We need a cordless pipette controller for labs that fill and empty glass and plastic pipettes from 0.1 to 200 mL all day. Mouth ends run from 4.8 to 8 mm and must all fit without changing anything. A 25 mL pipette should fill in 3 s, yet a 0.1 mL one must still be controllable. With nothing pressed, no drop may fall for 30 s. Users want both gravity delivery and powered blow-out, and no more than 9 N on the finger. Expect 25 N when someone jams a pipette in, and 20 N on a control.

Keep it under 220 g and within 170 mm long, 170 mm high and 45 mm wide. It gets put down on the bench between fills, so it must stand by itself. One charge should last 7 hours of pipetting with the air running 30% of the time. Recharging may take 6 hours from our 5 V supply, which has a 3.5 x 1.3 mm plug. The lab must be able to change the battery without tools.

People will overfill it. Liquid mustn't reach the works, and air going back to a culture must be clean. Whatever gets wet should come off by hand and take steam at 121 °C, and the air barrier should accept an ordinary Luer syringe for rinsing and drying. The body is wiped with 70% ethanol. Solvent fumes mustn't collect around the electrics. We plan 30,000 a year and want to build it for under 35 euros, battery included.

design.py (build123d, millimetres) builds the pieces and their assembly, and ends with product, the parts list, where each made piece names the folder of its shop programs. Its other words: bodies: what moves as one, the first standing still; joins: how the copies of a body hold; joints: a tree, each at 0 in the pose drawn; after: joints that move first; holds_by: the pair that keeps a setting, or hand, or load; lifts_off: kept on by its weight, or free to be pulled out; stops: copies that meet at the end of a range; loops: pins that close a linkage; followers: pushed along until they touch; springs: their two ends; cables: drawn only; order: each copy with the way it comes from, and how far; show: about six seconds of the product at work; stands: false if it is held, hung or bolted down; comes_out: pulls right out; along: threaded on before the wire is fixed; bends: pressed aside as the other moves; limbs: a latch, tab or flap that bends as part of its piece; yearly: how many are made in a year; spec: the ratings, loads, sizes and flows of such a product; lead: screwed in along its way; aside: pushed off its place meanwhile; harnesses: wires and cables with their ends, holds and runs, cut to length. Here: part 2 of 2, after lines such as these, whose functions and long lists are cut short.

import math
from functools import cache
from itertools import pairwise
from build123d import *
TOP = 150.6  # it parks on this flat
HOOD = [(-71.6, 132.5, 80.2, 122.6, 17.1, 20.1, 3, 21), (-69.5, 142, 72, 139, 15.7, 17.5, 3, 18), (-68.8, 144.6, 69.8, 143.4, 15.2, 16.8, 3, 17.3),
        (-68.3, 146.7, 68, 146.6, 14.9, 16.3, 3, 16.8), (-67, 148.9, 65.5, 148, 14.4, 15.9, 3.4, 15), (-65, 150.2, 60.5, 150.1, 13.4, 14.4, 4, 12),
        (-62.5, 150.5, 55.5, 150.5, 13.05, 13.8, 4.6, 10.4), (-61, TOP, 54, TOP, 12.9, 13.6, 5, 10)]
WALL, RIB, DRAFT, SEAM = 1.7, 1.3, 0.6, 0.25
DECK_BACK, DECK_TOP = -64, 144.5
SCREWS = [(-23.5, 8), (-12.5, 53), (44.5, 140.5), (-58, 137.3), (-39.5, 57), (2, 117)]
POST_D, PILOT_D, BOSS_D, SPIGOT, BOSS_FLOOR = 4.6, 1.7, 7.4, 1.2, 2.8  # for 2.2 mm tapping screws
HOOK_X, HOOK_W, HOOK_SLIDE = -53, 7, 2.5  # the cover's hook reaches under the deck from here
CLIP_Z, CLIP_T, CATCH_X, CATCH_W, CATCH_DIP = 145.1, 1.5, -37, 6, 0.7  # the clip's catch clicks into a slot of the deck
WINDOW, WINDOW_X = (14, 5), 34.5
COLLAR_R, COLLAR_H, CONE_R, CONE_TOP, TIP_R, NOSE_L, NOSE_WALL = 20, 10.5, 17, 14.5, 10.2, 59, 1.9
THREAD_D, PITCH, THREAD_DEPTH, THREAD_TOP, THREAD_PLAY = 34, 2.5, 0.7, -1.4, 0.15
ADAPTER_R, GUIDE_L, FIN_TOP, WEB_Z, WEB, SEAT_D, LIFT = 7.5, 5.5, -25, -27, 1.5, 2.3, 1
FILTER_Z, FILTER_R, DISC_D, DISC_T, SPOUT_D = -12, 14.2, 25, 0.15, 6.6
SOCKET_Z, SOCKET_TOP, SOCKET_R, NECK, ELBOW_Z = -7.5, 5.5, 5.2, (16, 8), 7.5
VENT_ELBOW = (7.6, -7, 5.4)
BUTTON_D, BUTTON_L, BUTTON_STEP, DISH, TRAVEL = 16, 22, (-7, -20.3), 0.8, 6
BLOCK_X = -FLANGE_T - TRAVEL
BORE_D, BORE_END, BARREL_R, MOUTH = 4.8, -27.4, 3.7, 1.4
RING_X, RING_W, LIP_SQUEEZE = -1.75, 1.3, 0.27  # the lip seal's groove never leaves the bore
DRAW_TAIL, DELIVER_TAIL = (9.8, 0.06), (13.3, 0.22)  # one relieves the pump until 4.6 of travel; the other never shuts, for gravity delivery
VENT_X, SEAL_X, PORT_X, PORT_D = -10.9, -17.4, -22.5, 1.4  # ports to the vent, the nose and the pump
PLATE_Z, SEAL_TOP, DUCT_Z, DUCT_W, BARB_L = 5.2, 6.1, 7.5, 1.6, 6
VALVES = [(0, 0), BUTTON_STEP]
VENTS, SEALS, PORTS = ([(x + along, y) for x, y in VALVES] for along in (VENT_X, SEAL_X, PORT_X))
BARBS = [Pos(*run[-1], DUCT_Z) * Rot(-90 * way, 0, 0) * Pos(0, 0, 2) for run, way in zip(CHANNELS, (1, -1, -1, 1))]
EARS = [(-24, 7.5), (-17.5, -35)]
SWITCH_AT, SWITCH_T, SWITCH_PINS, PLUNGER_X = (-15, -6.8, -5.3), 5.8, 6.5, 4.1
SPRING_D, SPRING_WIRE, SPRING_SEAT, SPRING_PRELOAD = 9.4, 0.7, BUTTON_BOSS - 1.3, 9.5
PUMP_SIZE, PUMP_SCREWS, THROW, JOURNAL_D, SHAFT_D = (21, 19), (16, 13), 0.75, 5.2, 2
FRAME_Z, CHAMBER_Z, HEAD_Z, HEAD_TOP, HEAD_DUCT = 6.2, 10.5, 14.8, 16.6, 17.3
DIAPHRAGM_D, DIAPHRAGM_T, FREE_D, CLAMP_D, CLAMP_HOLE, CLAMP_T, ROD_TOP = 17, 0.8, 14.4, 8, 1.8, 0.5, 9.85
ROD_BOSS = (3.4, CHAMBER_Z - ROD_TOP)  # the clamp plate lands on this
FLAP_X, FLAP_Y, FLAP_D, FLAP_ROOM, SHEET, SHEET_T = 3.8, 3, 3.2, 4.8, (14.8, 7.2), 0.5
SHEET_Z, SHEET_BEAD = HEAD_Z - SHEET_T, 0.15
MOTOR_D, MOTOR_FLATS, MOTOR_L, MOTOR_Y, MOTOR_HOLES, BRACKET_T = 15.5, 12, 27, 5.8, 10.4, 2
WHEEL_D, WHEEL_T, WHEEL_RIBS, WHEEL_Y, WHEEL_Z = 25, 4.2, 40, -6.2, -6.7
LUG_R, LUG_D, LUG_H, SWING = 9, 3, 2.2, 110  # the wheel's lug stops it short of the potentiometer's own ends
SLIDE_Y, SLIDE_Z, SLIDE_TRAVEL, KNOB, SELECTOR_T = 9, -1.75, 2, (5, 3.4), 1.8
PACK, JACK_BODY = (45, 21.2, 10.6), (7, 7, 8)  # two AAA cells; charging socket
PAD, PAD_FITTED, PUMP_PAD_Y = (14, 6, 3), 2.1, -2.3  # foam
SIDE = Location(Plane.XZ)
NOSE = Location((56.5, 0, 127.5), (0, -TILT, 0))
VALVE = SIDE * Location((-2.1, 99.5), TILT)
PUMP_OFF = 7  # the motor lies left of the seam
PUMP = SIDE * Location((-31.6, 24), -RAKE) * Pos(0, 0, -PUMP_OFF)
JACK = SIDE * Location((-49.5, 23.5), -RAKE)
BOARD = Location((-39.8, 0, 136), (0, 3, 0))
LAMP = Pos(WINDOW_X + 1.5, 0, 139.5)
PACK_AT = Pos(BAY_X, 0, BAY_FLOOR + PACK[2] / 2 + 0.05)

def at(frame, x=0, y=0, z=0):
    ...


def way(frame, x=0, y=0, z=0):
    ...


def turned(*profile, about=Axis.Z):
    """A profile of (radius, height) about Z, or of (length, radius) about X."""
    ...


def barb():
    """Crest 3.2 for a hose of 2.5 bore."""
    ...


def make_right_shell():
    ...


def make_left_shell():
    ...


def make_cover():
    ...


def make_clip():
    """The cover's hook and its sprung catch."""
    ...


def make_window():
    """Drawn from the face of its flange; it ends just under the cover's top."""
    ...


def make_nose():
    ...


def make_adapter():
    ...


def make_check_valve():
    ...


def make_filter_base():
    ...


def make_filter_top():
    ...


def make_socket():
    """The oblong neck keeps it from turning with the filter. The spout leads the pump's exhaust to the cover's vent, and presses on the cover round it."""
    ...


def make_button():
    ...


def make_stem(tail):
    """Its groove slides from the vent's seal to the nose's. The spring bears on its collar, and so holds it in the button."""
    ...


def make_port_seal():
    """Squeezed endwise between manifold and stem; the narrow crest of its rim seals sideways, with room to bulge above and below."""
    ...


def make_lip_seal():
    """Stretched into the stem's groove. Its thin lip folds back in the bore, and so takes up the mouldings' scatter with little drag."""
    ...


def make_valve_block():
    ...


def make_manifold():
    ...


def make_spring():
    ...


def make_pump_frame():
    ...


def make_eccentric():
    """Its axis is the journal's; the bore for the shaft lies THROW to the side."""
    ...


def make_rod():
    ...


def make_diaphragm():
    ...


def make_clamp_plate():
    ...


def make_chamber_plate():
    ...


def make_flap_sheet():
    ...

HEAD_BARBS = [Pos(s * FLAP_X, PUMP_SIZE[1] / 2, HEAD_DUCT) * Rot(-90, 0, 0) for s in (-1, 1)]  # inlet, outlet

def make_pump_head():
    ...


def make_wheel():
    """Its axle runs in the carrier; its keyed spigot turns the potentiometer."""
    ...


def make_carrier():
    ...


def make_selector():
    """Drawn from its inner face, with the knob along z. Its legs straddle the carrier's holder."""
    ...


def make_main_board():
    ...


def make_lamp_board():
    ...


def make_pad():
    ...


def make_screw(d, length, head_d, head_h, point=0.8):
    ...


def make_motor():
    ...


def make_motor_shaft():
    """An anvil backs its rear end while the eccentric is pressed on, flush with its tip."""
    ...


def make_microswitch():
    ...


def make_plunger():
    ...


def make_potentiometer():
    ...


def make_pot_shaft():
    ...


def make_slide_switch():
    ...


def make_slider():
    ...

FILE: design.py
def make_jack():
    with BuildPart() as jack:
        Box(*JACK_BODY)
        add(turned((-7, 1.9), (-7, 3), (-3.5, 3), (-3.5, 1.9), about=Axis.X))
        add(turned((-7, 0), (-7, 1.9), (2, 1.9), (2, 0.65), (-5.5, 0.65), (-5.5, 0), about=Axis.X), mode=Mode.SUBTRACT)
        with Locations(*[(JACK_BODY[0] / 2 + 1, 2, s * 1.5) for s in (-1, 1)]):
            Box(2, 0.4, 1.5)
    return jack.part


def make_pack():
    with BuildPart() as pack:
        with BuildSketch(Plane.YZ):
            SlotOverall(*PACK[1:])
        extrude(amount=PACK[0] / 2, both=True)
        fillet(pack.edges().filter_by(Axis.X, reverse=True), 0.8)
    return pack.part


def make_elbow():
    """Its bore is clear right round the corner."""
    to_hose, to_socket = Rot(0, -90, 0), Rot(180, 0, 0)
    with BuildPart() as elbow:
        Box(4, 4, 4)
        with Locations(to_hose * Pos(0, 0, 2), to_socket):
            add(barb())
        with Locations(to_hose, to_socket):
            add(turned((0, -0.7), (0.7, -0.7), (0.7, 9), (0, 9)), mode=Mode.SUBTRACT)
    return elbow.part


def make_membrane():
    return turned((0, 0), (DISC_D / 2, 0), (DISC_D / 2, DISC_T), (0, DISC_T))


BUTTONS = [VALVE * Pos(*place) for place in VALVES]
SWITCHES = [place * Pos(*SWITCH_AT) for place in BUTTONS]
MOTOR = PUMP * Pos(0, MOTOR_Y) * Rot(90, 0, 0)
ROD = PUMP * Pos(-THROW, 0) * Rot(0, math.degrees(math.asin(THROW / ROD_TOP)), 0)  # at mid stroke
CLAMP = ROD * Pos(0, 0, ROD_TOP + ROD_BOSS[1])
ELBOWS = [NOSE * Pos(0, 0, ELBOW_Z), NOSE * Pos(*VENT_ELBOW) * Rot(90, 0, 0)]
FLAPS = PUMP * Pos(0, FLAP_Y, SHEET_Z)
POT, SLIDE = BOARD * Pos(0, WHEEL_Y), BOARD * Pos(0, SLIDE_Y, SLIDE_Z)

if __name__ == "__main__":
    button, lip_seal, spring, seal, elbow = make_button(), make_lip_seal(), make_spring(), make_port_seal(), make_elbow()
    switch, plunger, pad = make_microswitch(), make_plunger(), make_pad()
    screw, pump_screw, motor_screw = make_screw(2.2, 8, 4.2, 1.83), make_screw(1.6, 10, 3, 1.33), make_screw(1.6, 4, 3.2, 1.3, 0.15)
    assembly = Compound(children=[
        Location() * make_right_shell(),  # Right shell-1
        Location() * make_left_shell(),  # Left shell-1
        *[SIDE * Pos(*place, -BOSS_FLOOR) * Rot(180, 0, 0) * screw for place in SCREWS],  # Screw
        *[VALVE * Pos(*place, BARREL_R) * Rot(180, 0, 0) * screw for place in EARS],  # Screw
        Location() * make_cover(),  # Cover-1
        Location() * make_clip(),  # Cover clip-1
        Pos(WINDOW_X, 0, TOP - WALL) * make_window(),  # Window-1
        NOSE * make_nose(),  # Nose-1
        NOSE * make_adapter(),  # Adapter-1
        NOSE * Pos(0, 0, WEB_Z) * make_check_valve(),  # Check valve-1
        NOSE * Pos(0, 0, FILTER_Z) * make_filter_base(),  # Filter base-1
        NOSE * Pos(0, 0, FILTER_Z) * make_membrane(),  # Filter membrane-1
        NOSE * Pos(0, 0, FILTER_Z + DISC_T) * Rot(180, 0, 0) * make_filter_top(),  # Filter top-1
        NOSE * make_socket(),  # Filter socket-1
        *[place * elbow for place in ELBOWS],  # Elbow
        *[place * button for place in BUTTONS],  # Button
        BUTTONS[0] * make_stem(DRAW_TAIL),  # Valve stem-1
        BUTTONS[1] * make_stem(DELIVER_TAIL),  # Deliver stem-1
        *[place * Pos(RING_X, 0) * Rot(0, 90, 0) * lip_seal for place in BUTTONS],  # Lip seal
        *[place * Pos(BLOCK_X, 0) * Rot(0, 90, 0) * spring for place in BUTTONS],  # Spring
        *[VALVE * Pos(*place, SEAL_TOP) * seal for place in SEALS + VENTS],  # Port seal
        VALVE * make_valve_block(),  # Valve block-1
        VALVE * make_manifold(),  # Manifold-1
        *[place * switch for place in SWITCHES],  # Microswitch
        *[place * plunger for place in SWITCHES],  # Switch plunger
        PUMP * make_pump_frame(),  # Pump frame-1
        MOTOR * make_motor(),  # Motor-1
        MOTOR * make_motor_shaft(),  # Motor shaft-1
        *[MOTOR * Pos(s * MOTOR_HOLES / 2, 0, BRACKET_T) * motor_screw for s in (-1, 1)],  # Motor screw
        PUMP * Pos(-THROW, -2.8) * Rot(-90, 0, 0) * make_eccentric(),  # Eccentric-1
        ROD * make_rod(),  # Rod-1
        PUMP * Pos(0, 0, ROD_TOP) * make_diaphragm(),  # Diaphragm-1
        CLAMP * make_clamp_plate(),  # Clamp plate-1
        CLAMP * Pos(0, 0, CLAMP_T) * make_screw(1.6, 5, 3, 1.33),  # Rod screw-1
        PUMP * make_chamber_plate(),  # Chamber plate-1
        FLAPS * make_flap_sheet(),  # Flap sheet-1
        PUMP * make_pump_head(),  # Pump head-1
        *[PUMP * Pos(0, 0, HEAD_TOP) * place * pump_screw for place in GridLocations(*PUMP_SCREWS, 2, 2)],  # Pump screw
        PUMP * Pos(0, PUMP_PAD_Y, HEAD_TOP) * pad,  # Pump pad-1
        BOARD * make_main_board(),  # Main board-1
        POT * make_potentiometer(),  # Potentiometer-1
        POT * make_pot_shaft(),  # Potentiometer shaft-1
        POT * Pos(0, 0, WHEEL_Z) * make_wheel(),  # Thumbwheel-1
        BOARD * make_carrier(),  # Wheel carrier-1
        SLIDE * make_slide_switch(),  # Mode switch-1
        SLIDE * Pos(-SLIDE_TRAVEL / 2, 0) * make_slider(),  # Mode switch slider-1
        BOARD * Pos(-SLIDE_TRAVEL / 2, SLIDE_Y + 2, WHEEL_Z) * Rot(90, 180, 0) * make_selector(),  # Selector-1
        LAMP * make_lamp_board(),  # Lamp board-1
        JACK * make_jack(),  # Charging socket-1
        PACK_AT * make_pack(),  # Battery pack-1
        *[PACK_AT * Rot(0, 0, turn) * Pos(0, PACK[1] / 2 + PAD_FITTED, -1) * Rot(90, 0, 0) * pad for turn in (0, 180)],  # Battery pad
    ])

WHITE, BLUE = "#f1f3f2 plastic", "#1b5a88 plastic"
MADE = {
    "Right shell": ("PC", WHITE), "Left shell": ("PC", WHITE), "Cover": ("PC", BLUE),
    "Cover clip": ("PC", BLUE), "Window": ("PC", "clear"), "Button": ("PP", WHITE), "Thumbwheel": ("acetal (POM)", BLUE), "Selector": ("acetal (POM)", BLUE),
    "Wheel carrier": ("PC", WHITE), "Nose": ("PP", WHITE), "Adapter": ("silicone", "light grey rubber"), "Check valve": ("PTFE", WHITE),
    "Filter base": ("PP medical", WHITE), "Filter top": ("PP medical", WHITE), "Filter socket": ("silicone", "light grey rubber"),
    "Valve block": ("PBT-GF30", "grey plastic"), "Manifold": ("PBT-GF30", "grey plastic"), "Valve stem": ("acetal (POM)", WHITE), "Deliver stem": ("acetal (POM)", BLUE),
    "Port seal": ("silicone", "red rubber"), "Lip seal": ("silicone", "red rubber"), "Spring": ("stainless steel 304", "stainless steel"),
    "Pump frame": ("PBT-GF30", "black plastic"), "Chamber plate": ("PBT-GF30", "grey plastic"), "Pump head": ("PBT-GF30", "grey plastic"),
    "Eccentric": ("brass C360", "brass"), "Rod": ("acetal (POM)", WHITE), "Clamp plate": ("stainless steel 304", "stainless steel"),
    "Diaphragm": ("rubber EPDM", "black rubber"), "Flap sheet": ("silicone", "red rubber"),
    "Main board": ("FR4", "green plastic"), "Lamp board": ("FR4", "green plastic"), "Battery pad": ("foam", "black foam"),
}
MOTOR_UNIT = {"bought": "DC motor 2.4 V 0.7 W, 0.7 mN m at 6000 rpm, stall 4 mN m, 15.5 x 12 x 27", "finish": "steel"}
SWITCH_UNIT = {"bought": "subminiature microswitch 30 V 0.1 A, 0.7 N, long stroke: trips at 0.8 of 2 mm", "finish": "black plastic"}
POT_UNIT = {"bought": "potentiometer 10k linear, 9 mm, hollow shaft 2.1, 240 degrees, long life", "finish": "black plastic"}
SLIDE_UNIT = {"bought": "slide switch SPDT with detent, 2 mm travel", "finish": "black plastic"}
pieces = {name: {"folder": name.lower().replace(" ", "_"), "material": material, "finish": finish} for name, (material, finish) in MADE.items()} | {
    "Pump pad": {"folder": "battery_pad", "material": "foam", "finish": "black foam"},
    "Screw": {"bought": "TAPPING 2.2x8"}, "Pump screw": {"bought": "TAPPING 1.6x10"}, "Rod screw": {"bought": "TAPPING 1.6x5"},
    "Motor screw": {"bought": "ISO7045 M1.6x4"},
    "Motor": MOTOR_UNIT | {"grams": 18, "threads": [{"male": False, "d": 1.6, "pitch": 0.35, "from": [s * MOTOR_HOLES / 2, 0, 0], "to": [s * MOTOR_HOLES / 2, 0, -2.5]} for s in (-1, 1)]},
    "Motor shaft": MOTOR_UNIT, "Microswitch": SWITCH_UNIT, "Switch plunger": SWITCH_UNIT,
    "Potentiometer": POT_UNIT, "Potentiometer shaft": POT_UNIT, "Mode switch": SLIDE_UNIT, "Mode switch slider": SLIDE_UNIT,
    "Charging socket": {"bought": "DC socket 3.5 x 1.3, 5 V 1 A", "finish": "black plastic", "grams": 1},
    "Battery pack": {"bought": "NiMH battery pack 2.4 V 730 mAh, two AAA cells and 60 C thermal cut-out, with lead", "finish": "#d8e6cf plastic", "grams": 26},
    "Filter membrane": {"bought": "PTFE filter membrane 25 mm, 0.2 um, hydrophobic", "material": "PTFE", "finish": WHITE},
    "Elbow": {"bought": "barbed elbow for 2.5 mm hose", "material": "PP", "finish": WHITE},
}

AHEAD, UP, AXIS, SHAFT = way(VALVE, 1), way(NOSE, z=1), way(BOARD, z=1), way(PUMP, y=1)
BACK, DOWN = way(VALVE, -1), way(NOSE, z=-1)
LEFT, RIGHT, TURNS = [0, 1, 0], [0, -1, 0], 1080  # the thread lets go after two turns; the third clears the ring
TRIGGERS, STEMS = {"draw": 1, "deliver": 2}, {1: "Valve stem-1", 2: "Deliver stem-1"}


def put(copies, source=None, travel=40):
    return {"put": copies.split(", ")} | ({"from": source, "travel": travel} if source else {})


def fitting(copy, place):
    return {"on": copy, "by": "fitting", "at": at(place, z=BARB_L), "out": way(place, z=1)}


def soldered(copy, place, pitch):
    """Two tags along x, whose wires leave along z."""
    return {"on": copy, "by": "solder", "at": at(place), "out": way(place, z=1), "row": way(place, 1), "pitch": pitch}


def act(name, joint, start, end, grip, place, by, curve, source="worked"):
    return {"act": name, "joint": joint, "from": start, "to": end, "grip": grip, "at": place, "hold": "Right shell-1", "by": by, "curve": curve, "source": source}


def numbered(name, *numbers):
    return ", ".join(f"{name}-{n}" for n in numbers)


product = {
    "name": "Cordless pipette controller",
    "yearly": 30000,
    "stands": False,
    "pieces": pieces,
    "bodies": {
        "frame": ["Right shell-1"],
        **{name: [f"Button-{n}", STEMS[n], f"Lip seal-{n}"] for name, n in TRIGGERS.items()},
        **{f"{name} switch": [f"Switch plunger-{n}"] for name, n in TRIGGERS.items()},
        "crank": ["Motor shaft-1", "Eccentric-1"],
        "rod": ["Rod-1", "Clamp plate-1", "Rod screw-1"],
        "wheel": ["Thumbwheel-1", "Potentiometer shaft-1"],
        "selector": ["Selector-1", "Mode switch slider-1"],
        "nose": ["Nose-1", "Adapter-1", "Filter base-1", "Filter membrane-1", "Filter top-1"],
        "check valve": ["Check valve-1"],
        "cover": ["Cover-1", "Cover clip-1", "Window-1"],
    },
    "joins": [
        ["Window-1", "Cover-1", "weld"], ["Cover clip-1", "Cover-1", "weld"], ["Manifold-1", "Valve block-1", "weld"], ["Filter top-1", "Filter base-1", "weld"],
        ["Filter membrane-1", "Filter base-1", "weld"],  # heat-sealed all round on the base's land
        ["Filter base-1", "Adapter-1", "press"], ["Adapter-1", "Nose-1", "press"], ["Eccentric-1", "Motor shaft-1", "press"],
        *[[f"Elbow-{n}", "Filter socket-1", "press"] for n in (1, 2)],
        ["Filter socket-1", "Right shell-1", "clamp"],  # its neck is squeezed between both shells
        *[[stem, f"Button-{n}", "press"] for n, stem in STEMS.items()],
        *[[f"Microswitch-{n}", "Valve block-1", "press"] for n in (1, 2)],  # a push fit on two pins; ribs of the left shell keep it there
        ["Potentiometer-1", "Main board-1", "solder"], ["Mode switch-1", "Main board-1", "solder"],
        ["Thumbwheel-1", "Potentiometer shaft-1", "press"], ["Selector-1", "Mode switch slider-1", "press"],  # both are also keyed, and trapped by the shells
        ["Battery pad-1", "Left shell-1", "glue"], ["Battery pad-2", "Right shell-1", "glue"], ["Pump pad-1", "Pump head-1", "glue"],
        *[[f"Motor screw-{n}", "Motor-1", "glue"] for n in (1, 2)],  # thread locker
    ],
    "joints": [
        *[{"name": name, "type": "slide", "on": "frame", "moves": name, "at": at(BUTTONS[n - 1], SEAL_X), "axis": BACK, "range": [0, TRAVEL]} for name, n in TRIGGERS.items()],
        *[{"name": f"{name} switch", "type": "slide", "on": "frame", "moves": f"{name} switch", "at": at(SWITCHES[n - 1], PLUNGER_X, 5, -2.9), "axis": DOWN, "range": [0, 2]} for name, n in TRIGGERS.items()],
        {"name": "motor", "type": "hinge", "on": "frame", "moves": "crank", "at": at(PUMP), "axis": SHAFT},
        {"name": "rod", "type": "hinge", "on": "crank", "moves": "rod", "at": at(ROD), "axis": SHAFT},
        {"name": "speed", "type": "hinge", "on": "frame", "moves": "wheel", "at": at(POT, z=-2), "axis": AXIS, "range": [-SWING, SWING], "holds_by": ["Potentiometer shaft-1", "Potentiometer-1"]},
        {"name": "mode", "type": "slide", "on": "frame", "moves": "selector", "at": at(SLIDE), "axis": way(BOARD, 1), "range": [0, SLIDE_TRAVEL], "holds_by": ["Mode switch slider-1", "Mode switch-1"]},
        {"name": "nose", "type": "screw", "on": "frame", "moves": "nose", "at": at(NOSE), "axis": DOWN, "pitch": PITCH, "range": [0, TURNS], "comes_out": True},
        {"name": "check valve", "type": "slide", "on": "nose", "moves": "check valve", "at": at(NOSE, z=WEB_Z), "axis": UP, "range": [0, LIFT], "holds_by": "load"},
        {"name": "cover", "type": "slide", "on": "frame", "moves": "cover", "at": [HOOK_X, 0, DECK_TOP], "axis": [1, 0, 0], "range": [0, HOOK_SLIDE], "after": {"nose": TURNS},
         "holds_by": ["Cover clip-1", "Right shell-1"], "lifts_off": True},  # only at the end of its slide, once the catch has clicked out
    ],
    "stops": [stop for name, n in TRIGGERS.items() for stop in (
        {"joint": name, "at": 0, "between": [f"Button-{n}", "Right shell-1"]}, {"joint": name, "at": TRAVEL, "between": [f"Button-{n}", "Valve block-1"]})]
    + [{"joint": "speed", "at": end, "between": ["Thumbwheel-1", "Right shell-1"]} for end in (-SWING, SWING)],
    "loops": [{"between": ["frame", "rod"], "type": "slot", "at": at(ROD, z=ROD_TOP), "axis": SHAFT, "along": RIGHT}],
    "followers": [{"joint": f"{name} switch", "between": [f"Switch plunger-{n}", f"Button-{n}"], "toward": -1} for name, n in TRIGGERS.items()]
    + [{"joint": "cover catch", "between": ["cover catch", "Right shell-1"], "toward": -1}],
    "limbs": [{"name": f"{name} flap", "of": "Flap sheet-1", "box": [[s * FLAP_X + k * FLAP_ROOM / 2.9, k * FLAP_ROOM / 2.9, k] for k in (-1, 1)],
               "at": at(FLAPS, s * (FLAP_X + FLAP_D / 2), 0, SHEET_T / 2), "axis": SHAFT, "range": [0, 12]} for name, s in (("inlet", -1), ("outlet", 1))]
    + [{"name": "cover catch", "of": "Cover clip-1", "box": [[HOOK_X + 3.6, -CATCH_W, DECK_TOP - 1], [CATCH_X + 3, CATCH_W, TOP]], "at": [HOOK_X + 3.6, 0, CLIP_Z + CLIP_T / 2], "axis": RIGHT, "range": [0, 3.5]}],
    "bends": [["Diaphragm-1", "Rod-1"], ["Diaphragm-1", "Clamp plate-1"]],
    "springs": [{"copy": f"Spring-{n}", "from": ["frame", at(BUTTONS[n - 1], BLOCK_X)], "to": [name, at(BUTTONS[n - 1], SPRING_SEAT)]} for name, n in TRIGGERS.items()],
    "order": [
        put("Right shell-1"),
        {"group": "air", "steps": [  # hosed and tested on the bench
            {"group": "pump", "steps": [
                put("Pump frame-1"), put("Rod-1", RIGHT), put("Motor-1, Motor shaft-1", SHAFT), put("Motor screw-1", way(PUMP, y=-1)) | {"aside": {"Rod-1": way(PUMP, 2 * THROW)}},
                put("Motor screw-2", way(PUMP, y=-1)), put("Eccentric-1", way(PUMP, y=-1)), put("Diaphragm-1", RIGHT), put("Clamp plate-1", RIGHT), put("Rod screw-1", way(ROD, z=1)),
                put("Chamber plate-1", RIGHT), put("Flap sheet-1", RIGHT), put("Pump head-1", RIGHT), put(numbered("Pump screw", 1, 2, 3, 4), RIGHT), put("Pump pad-1", RIGHT)]},
            put("@pump"),
            {"group": "valves", "steps": [
                put("Valve block-1"), put(numbered("Port seal", 1, 2, 3, 4), RIGHT), put("Manifold-1", RIGHT), put(numbered("Spring", 1, 2), AHEAD),
                *[step for name, n in TRIGGERS.items() for step in (
                    {"group": name, "steps": [put(STEMS[n]), put(f"Lip seal-{n}", BACK), put(f"Button-{n}", AHEAD)]}, put(f"@{name}", AHEAD))],
                *[put(f"Microswitch-{n}, Switch plunger-{n}", LEFT) for n in (1, 2)]]},
            put("@valves", AHEAD),
            {"group": "socket", "steps": [put("Filter socket-1"), put("Elbow-1", UP), put("Elbow-2", RIGHT)]}, put("@socket", UP)]},
        put("@air", LEFT), put(numbered("Screw", 7, 8), LEFT),  # the buttons are pressed in to pass behind the bulkheads
        put("Charging socket-1, Lamp board-1", LEFT),
        {"group": "controls", "steps": [
            put("Main board-1"), put("Potentiometer-1, Potentiometer shaft-1", way(BOARD, z=-1)), put("Mode switch-1, Mode switch slider-1", way(BOARD, z=-1)),
            put("Thumbwheel-1", way(BOARD, z=-1)), put("Wheel carrier-1", way(BOARD, z=-1)), put("Selector-1", LEFT)]},
        put("@controls", LEFT), put("Left shell-1", LEFT), put(numbered("Screw", 1, 2, 3, 4, 5, 6), LEFT),
        put(numbered("Battery pad", 1, 2), [0, 0, 1]), put("Battery pack-1", [0, 0, 1]),
        {"group": "cover", "steps": [put("Cover-1"), put("Window-1", [0, 0, -1]), put("Cover clip-1", [0, 0, -1])]},
        {"put": ["@cover"], "path": [[HOOK_SLIDE, 0, 0], [0, 0, 40]]},
        {"group": "filter", "steps": [put("Filter base-1"), put("Filter membrane-1", UP), put("Filter top-1", UP)]},
        {"group": "insert", "steps": [put("Adapter-1"), put("Check valve-1", DOWN), put("@filter", UP)]},
        {"group": "nose", "steps": [put("Nose-1"), put("@insert", UP, 65)]}, put("@nose", DOWN, 15) | {"lead": PITCH, "at": at(NOSE)},
    ],
    "harnesses": [
        *[{"name": f"{name} hose", "after": "@socket", "ends": {"a": a, "b": b}, "runs": [["a", length, *via, "b"]],
           "cables": [{"kind": "silicone hose 4x2.5", "d": 4, "from": "a", "to": "b"}]} for name, a, b, length, via in (
            ("Nose", fitting("Manifold-1", VALVE * BARBS[0]), fitting("Elbow-1", ELBOWS[0] * Pos(-2, 0) * Rot(0, -90, 0)), 85, [[-5, -3, 131]]),
            ("Vent", fitting("Manifold-1", VALVE * BARBS[3]), fitting("Elbow-2", ELBOWS[1] * Pos(-2, 0) * Rot(0, -90, 0)), 85, [[2, -7.5, 128]]),
            ("Suction", fitting("Manifold-1", VALVE * BARBS[1]), fitting("Pump head-1", PUMP * HEAD_BARBS[0]), 23, []),
            ("Pressure", fitting("Manifold-1", VALVE * BARBS[2]), fitting("Pump head-1", PUMP * HEAD_BARBS[1]), 25, []))],
        {"name": "Grip loom", "after": "@controls",
         "ends": {"board": {"board": "Main board-1", "ref": "J2"}, "motor": soldered("Motor-1", MOTOR * Pos(0, 0, -MOTOR_L - 2) * Rot(180, 0, 0), 10),
                  "socket": soldered("Charging socket-1", JACK * Pos(5, 2.2) * Rot(-90, 0, 90), 3),
                  **{name: soldered(f"Microswitch-{n}", SWITCHES[n - 1] * Pos(2.54, -4.3, -2.9) * Rot(150, 0, 0), 5.08) for name, n in TRIGGERS.items()}},  # normally open and common
         "holds": {"upper": {"by": "tape", "on": "Right shell-1", "at": at(PUMP, -18.6, 75, 10), "along": SHAFT}, "lower": {"by": "tape", "on": "Right shell-1", "at": at(PUMP, -18.4, 45, 10), "along": SHAFT}},
         "runs": [["board", 34, "upper", 31, "lower", 52, [-44.3, -1.5, 57], [-44, 3, 40], "socket"], ["upper", 40, [-28, 8, 84], "draw"], ["lower", 37, [-32, 10, 65], "deliver"], ["lower", 29, [-33, 3, 64], "motor"]],
         "wires": [["DRAW", "board.1", "draw.1", "AWG30 yellow", 0.01], ["GND", "board.2", "draw.2", "AWG30 black", 0.01],
                   ["DELIVER", "board.3", "deliver.1", "AWG30 blue", 0.01], ["GND", "board.4", "deliver.2", "AWG30 black", 0.01],
                   ["VBAT", "board.5", "motor.1", "AWG28 red", 0.3], ["MOTOR", "board.6", "motor.2", "AWG28 white", 0.3],
                   ["DCIN", "board.7", "socket.1", "AWG28 orange", 0.2], ["GND", "board.8", "socket.2", "AWG28 black", 0.2]]},
        {"name": "Lamp lead", "after": "@controls", "ends": {"a": {"board": "Main board-1", "ref": "J3"}, "b": {"board": "Lamp board-1", "ref": "J1", "out": [0, 0, -1]}},
         "runs": [{"via": ["a", 76, [5, 6, 130], "b"], "cover": "bonded"}],
         "wires": [[net, f"a.{n}", f"b.{n}", f"AWG30 {colour}", 0.01] for n, (net, colour) in enumerate((("RED", "red"), ("GND", "black"), ("GREEN", "green")), 1)]},
        {"name": "Battery lead", "after": "Battery pack-1",
         "ends": {"a": {"on": "Battery pack-1", "by": "lead", "at": at(PACK_AT, -PACK[0] / 2, 4, 2), "out": [-1, 0, 0]}, "b": {"board": "Main board-1", "ref": "J1"}},
         "runs": [["a", 24, [-21, 3, 146], "b"]], "wires": [["PACK", "a.1", "b.1", "AWG28 red", 0.3], ["GND", "a.2", "b.2", "AWG28 black", 0.3]]},
    ],
    "spec": {
        "size": [148, 40, 151], "grams": 186, "volts": 2.4, "range_c": [10, 40],
        "watts": 0.7, "run_hours": 8,  # hours of pipetting, with the motor on for 30% of them
        "mates": [["Adapter-1", "nose"], ["Filter top-1", "luer male"], ["Filter base-1", "luer female"]],
        "wetted": ["Adapter-1", "Check valve-1", "Filter base-1", "Filter membrane-1"], "meets": ["water", "ethanol", "autoclave"],  # wetted only by overfilling
        "flows": [{"of": "air", "bar": 0.3, "in": at(VALVE * BARBS[0], z=4), "out": at(VALVE * BARBS[n], z=4), "open": {name: TRAVEL}, "shut": {name: 0}} for name, n in TRIGGERS.items()]
        + [{"of": "air", "bar": 0.3, "in": at(VALVE * BARBS[1], z=4), "out": at(VALVE * BARBS[3], z=4), "open": {"draw": 0}, "shut": {"draw": TRAVEL}},  # intake while delivering
           {"of": "air", "bar": 0.3, "in": at(VALVE * BARBS[2], z=4), "out": at(VALVE * BARBS[3], z=4), "open": {"deliver": 0}}],  # exhaust while drawing
        "loads": [{"on": "Adapter-1", "newtons": 25, "way": UP, "at": at(NOSE, z=-NOSE_L)}, *[{"joint": name, "newtons": 20} for name in TRIGGERS]],
        "acts": [
            {"act": "lift", "mate": "bench", "grip": "Right shell-1", "at": at(PUMP, 0, 30, PUMP_OFF + 15.5), "curve": [[0, 1.7], [50, 1.7]], "source": "worked"},
            {"act": "pipette in", "mate": "serological pipette", "hold": "Right shell-1", "at": at(NOSE, z=-NOSE_L), "by": ["Adapter-1"], "curve": [[0, 0], [5.7, 0], [8, 6], [11, 18]], "source": "worked"},
            act("select mode", "mode", 0, SLIDE_TRAVEL, "Selector-1", at(BOARD, -SLIDE_TRAVEL / 2, SLIDE_Y + 9, WHEEL_Z), ["the switch's detent"], [[0, 0], [0.5, 2.5], [1.4, -0.5], [SLIDE_TRAVEL, 2]], "usual value"),
            act("set speed", "speed", -SWING, SWING, "Thumbwheel-1", at(POT, 0, -WHEEL_D / 2, WHEEL_Z), ["grease"], [[-SWING, 10], [SWING, 10]], "usual value"),
            *[act(f"{name} button press", name, 0, TRAVEL, f"Button-{n}", at(BUTTONS[n - 1], BUTTON_L - DISH), [f"Spring-{n}", *[[STEMS[n], f"Port seal-{k}"] for k in (n, n + 2)], [f"Lip seal-{n}", "Valve block-1"], "grease"],
                  [[0, 4.9], [1.5, 5.8], [3, 6.6], [TRAVEL, 7.9]]) for name, n in TRIGGERS.items()],
            {"act": "pipette out", "mate": "serological pipette", "hold": "Right shell-1", "at": at(NOSE, z=-NOSE_L), "by": ["Adapter-1"], "curve": [[0, 12], [3, 4], [5.3, 0], [11, 0]], "source": "worked"},
            act("unscrew nose", "nose", 0, TURNS, "Nose-1", at(NOSE, 0, -COLLAR_R, 2 - COLLAR_H), [["Nose-1", "Right shell-1"], ["Filter top-1", "Filter socket-1"]], [[0, 250], [20, 60], [TURNS, 20]], "usual value"),
            act("slide cover off", "cover", 0, HOOK_SLIDE, "Cover-1", [HOOD[1][0], 0, HOOD[1][1]], [["Cover clip-1", "Right shell-1"]], [[0, 0], [CATCH_DIP, 7], [0.9, 2], [HOOK_SLIDE, 2]]),
        ],
    },
    "show": [
        {"move": {"speed": 90}, "seconds": 0.8}, {"move": {"draw": TRAVEL}, "seconds": 0.5}, {"move": {"motor": 1440}, "seconds": 1.2, "steady": True},
        {"move": {"draw": 0}, "seconds": 0.5}, {"move": {"mode": SLIDE_TRAVEL}, "seconds": 0.5}, {"move": {"deliver": TRAVEL}, "seconds": 0.5},
        {"move": {"motor": 2880}, "seconds": 1.2, "steady": True}, {"move": {"deliver": 0}, "seconds": 0.5},
        {"light": True, "seconds": 0.7},
    ],
}
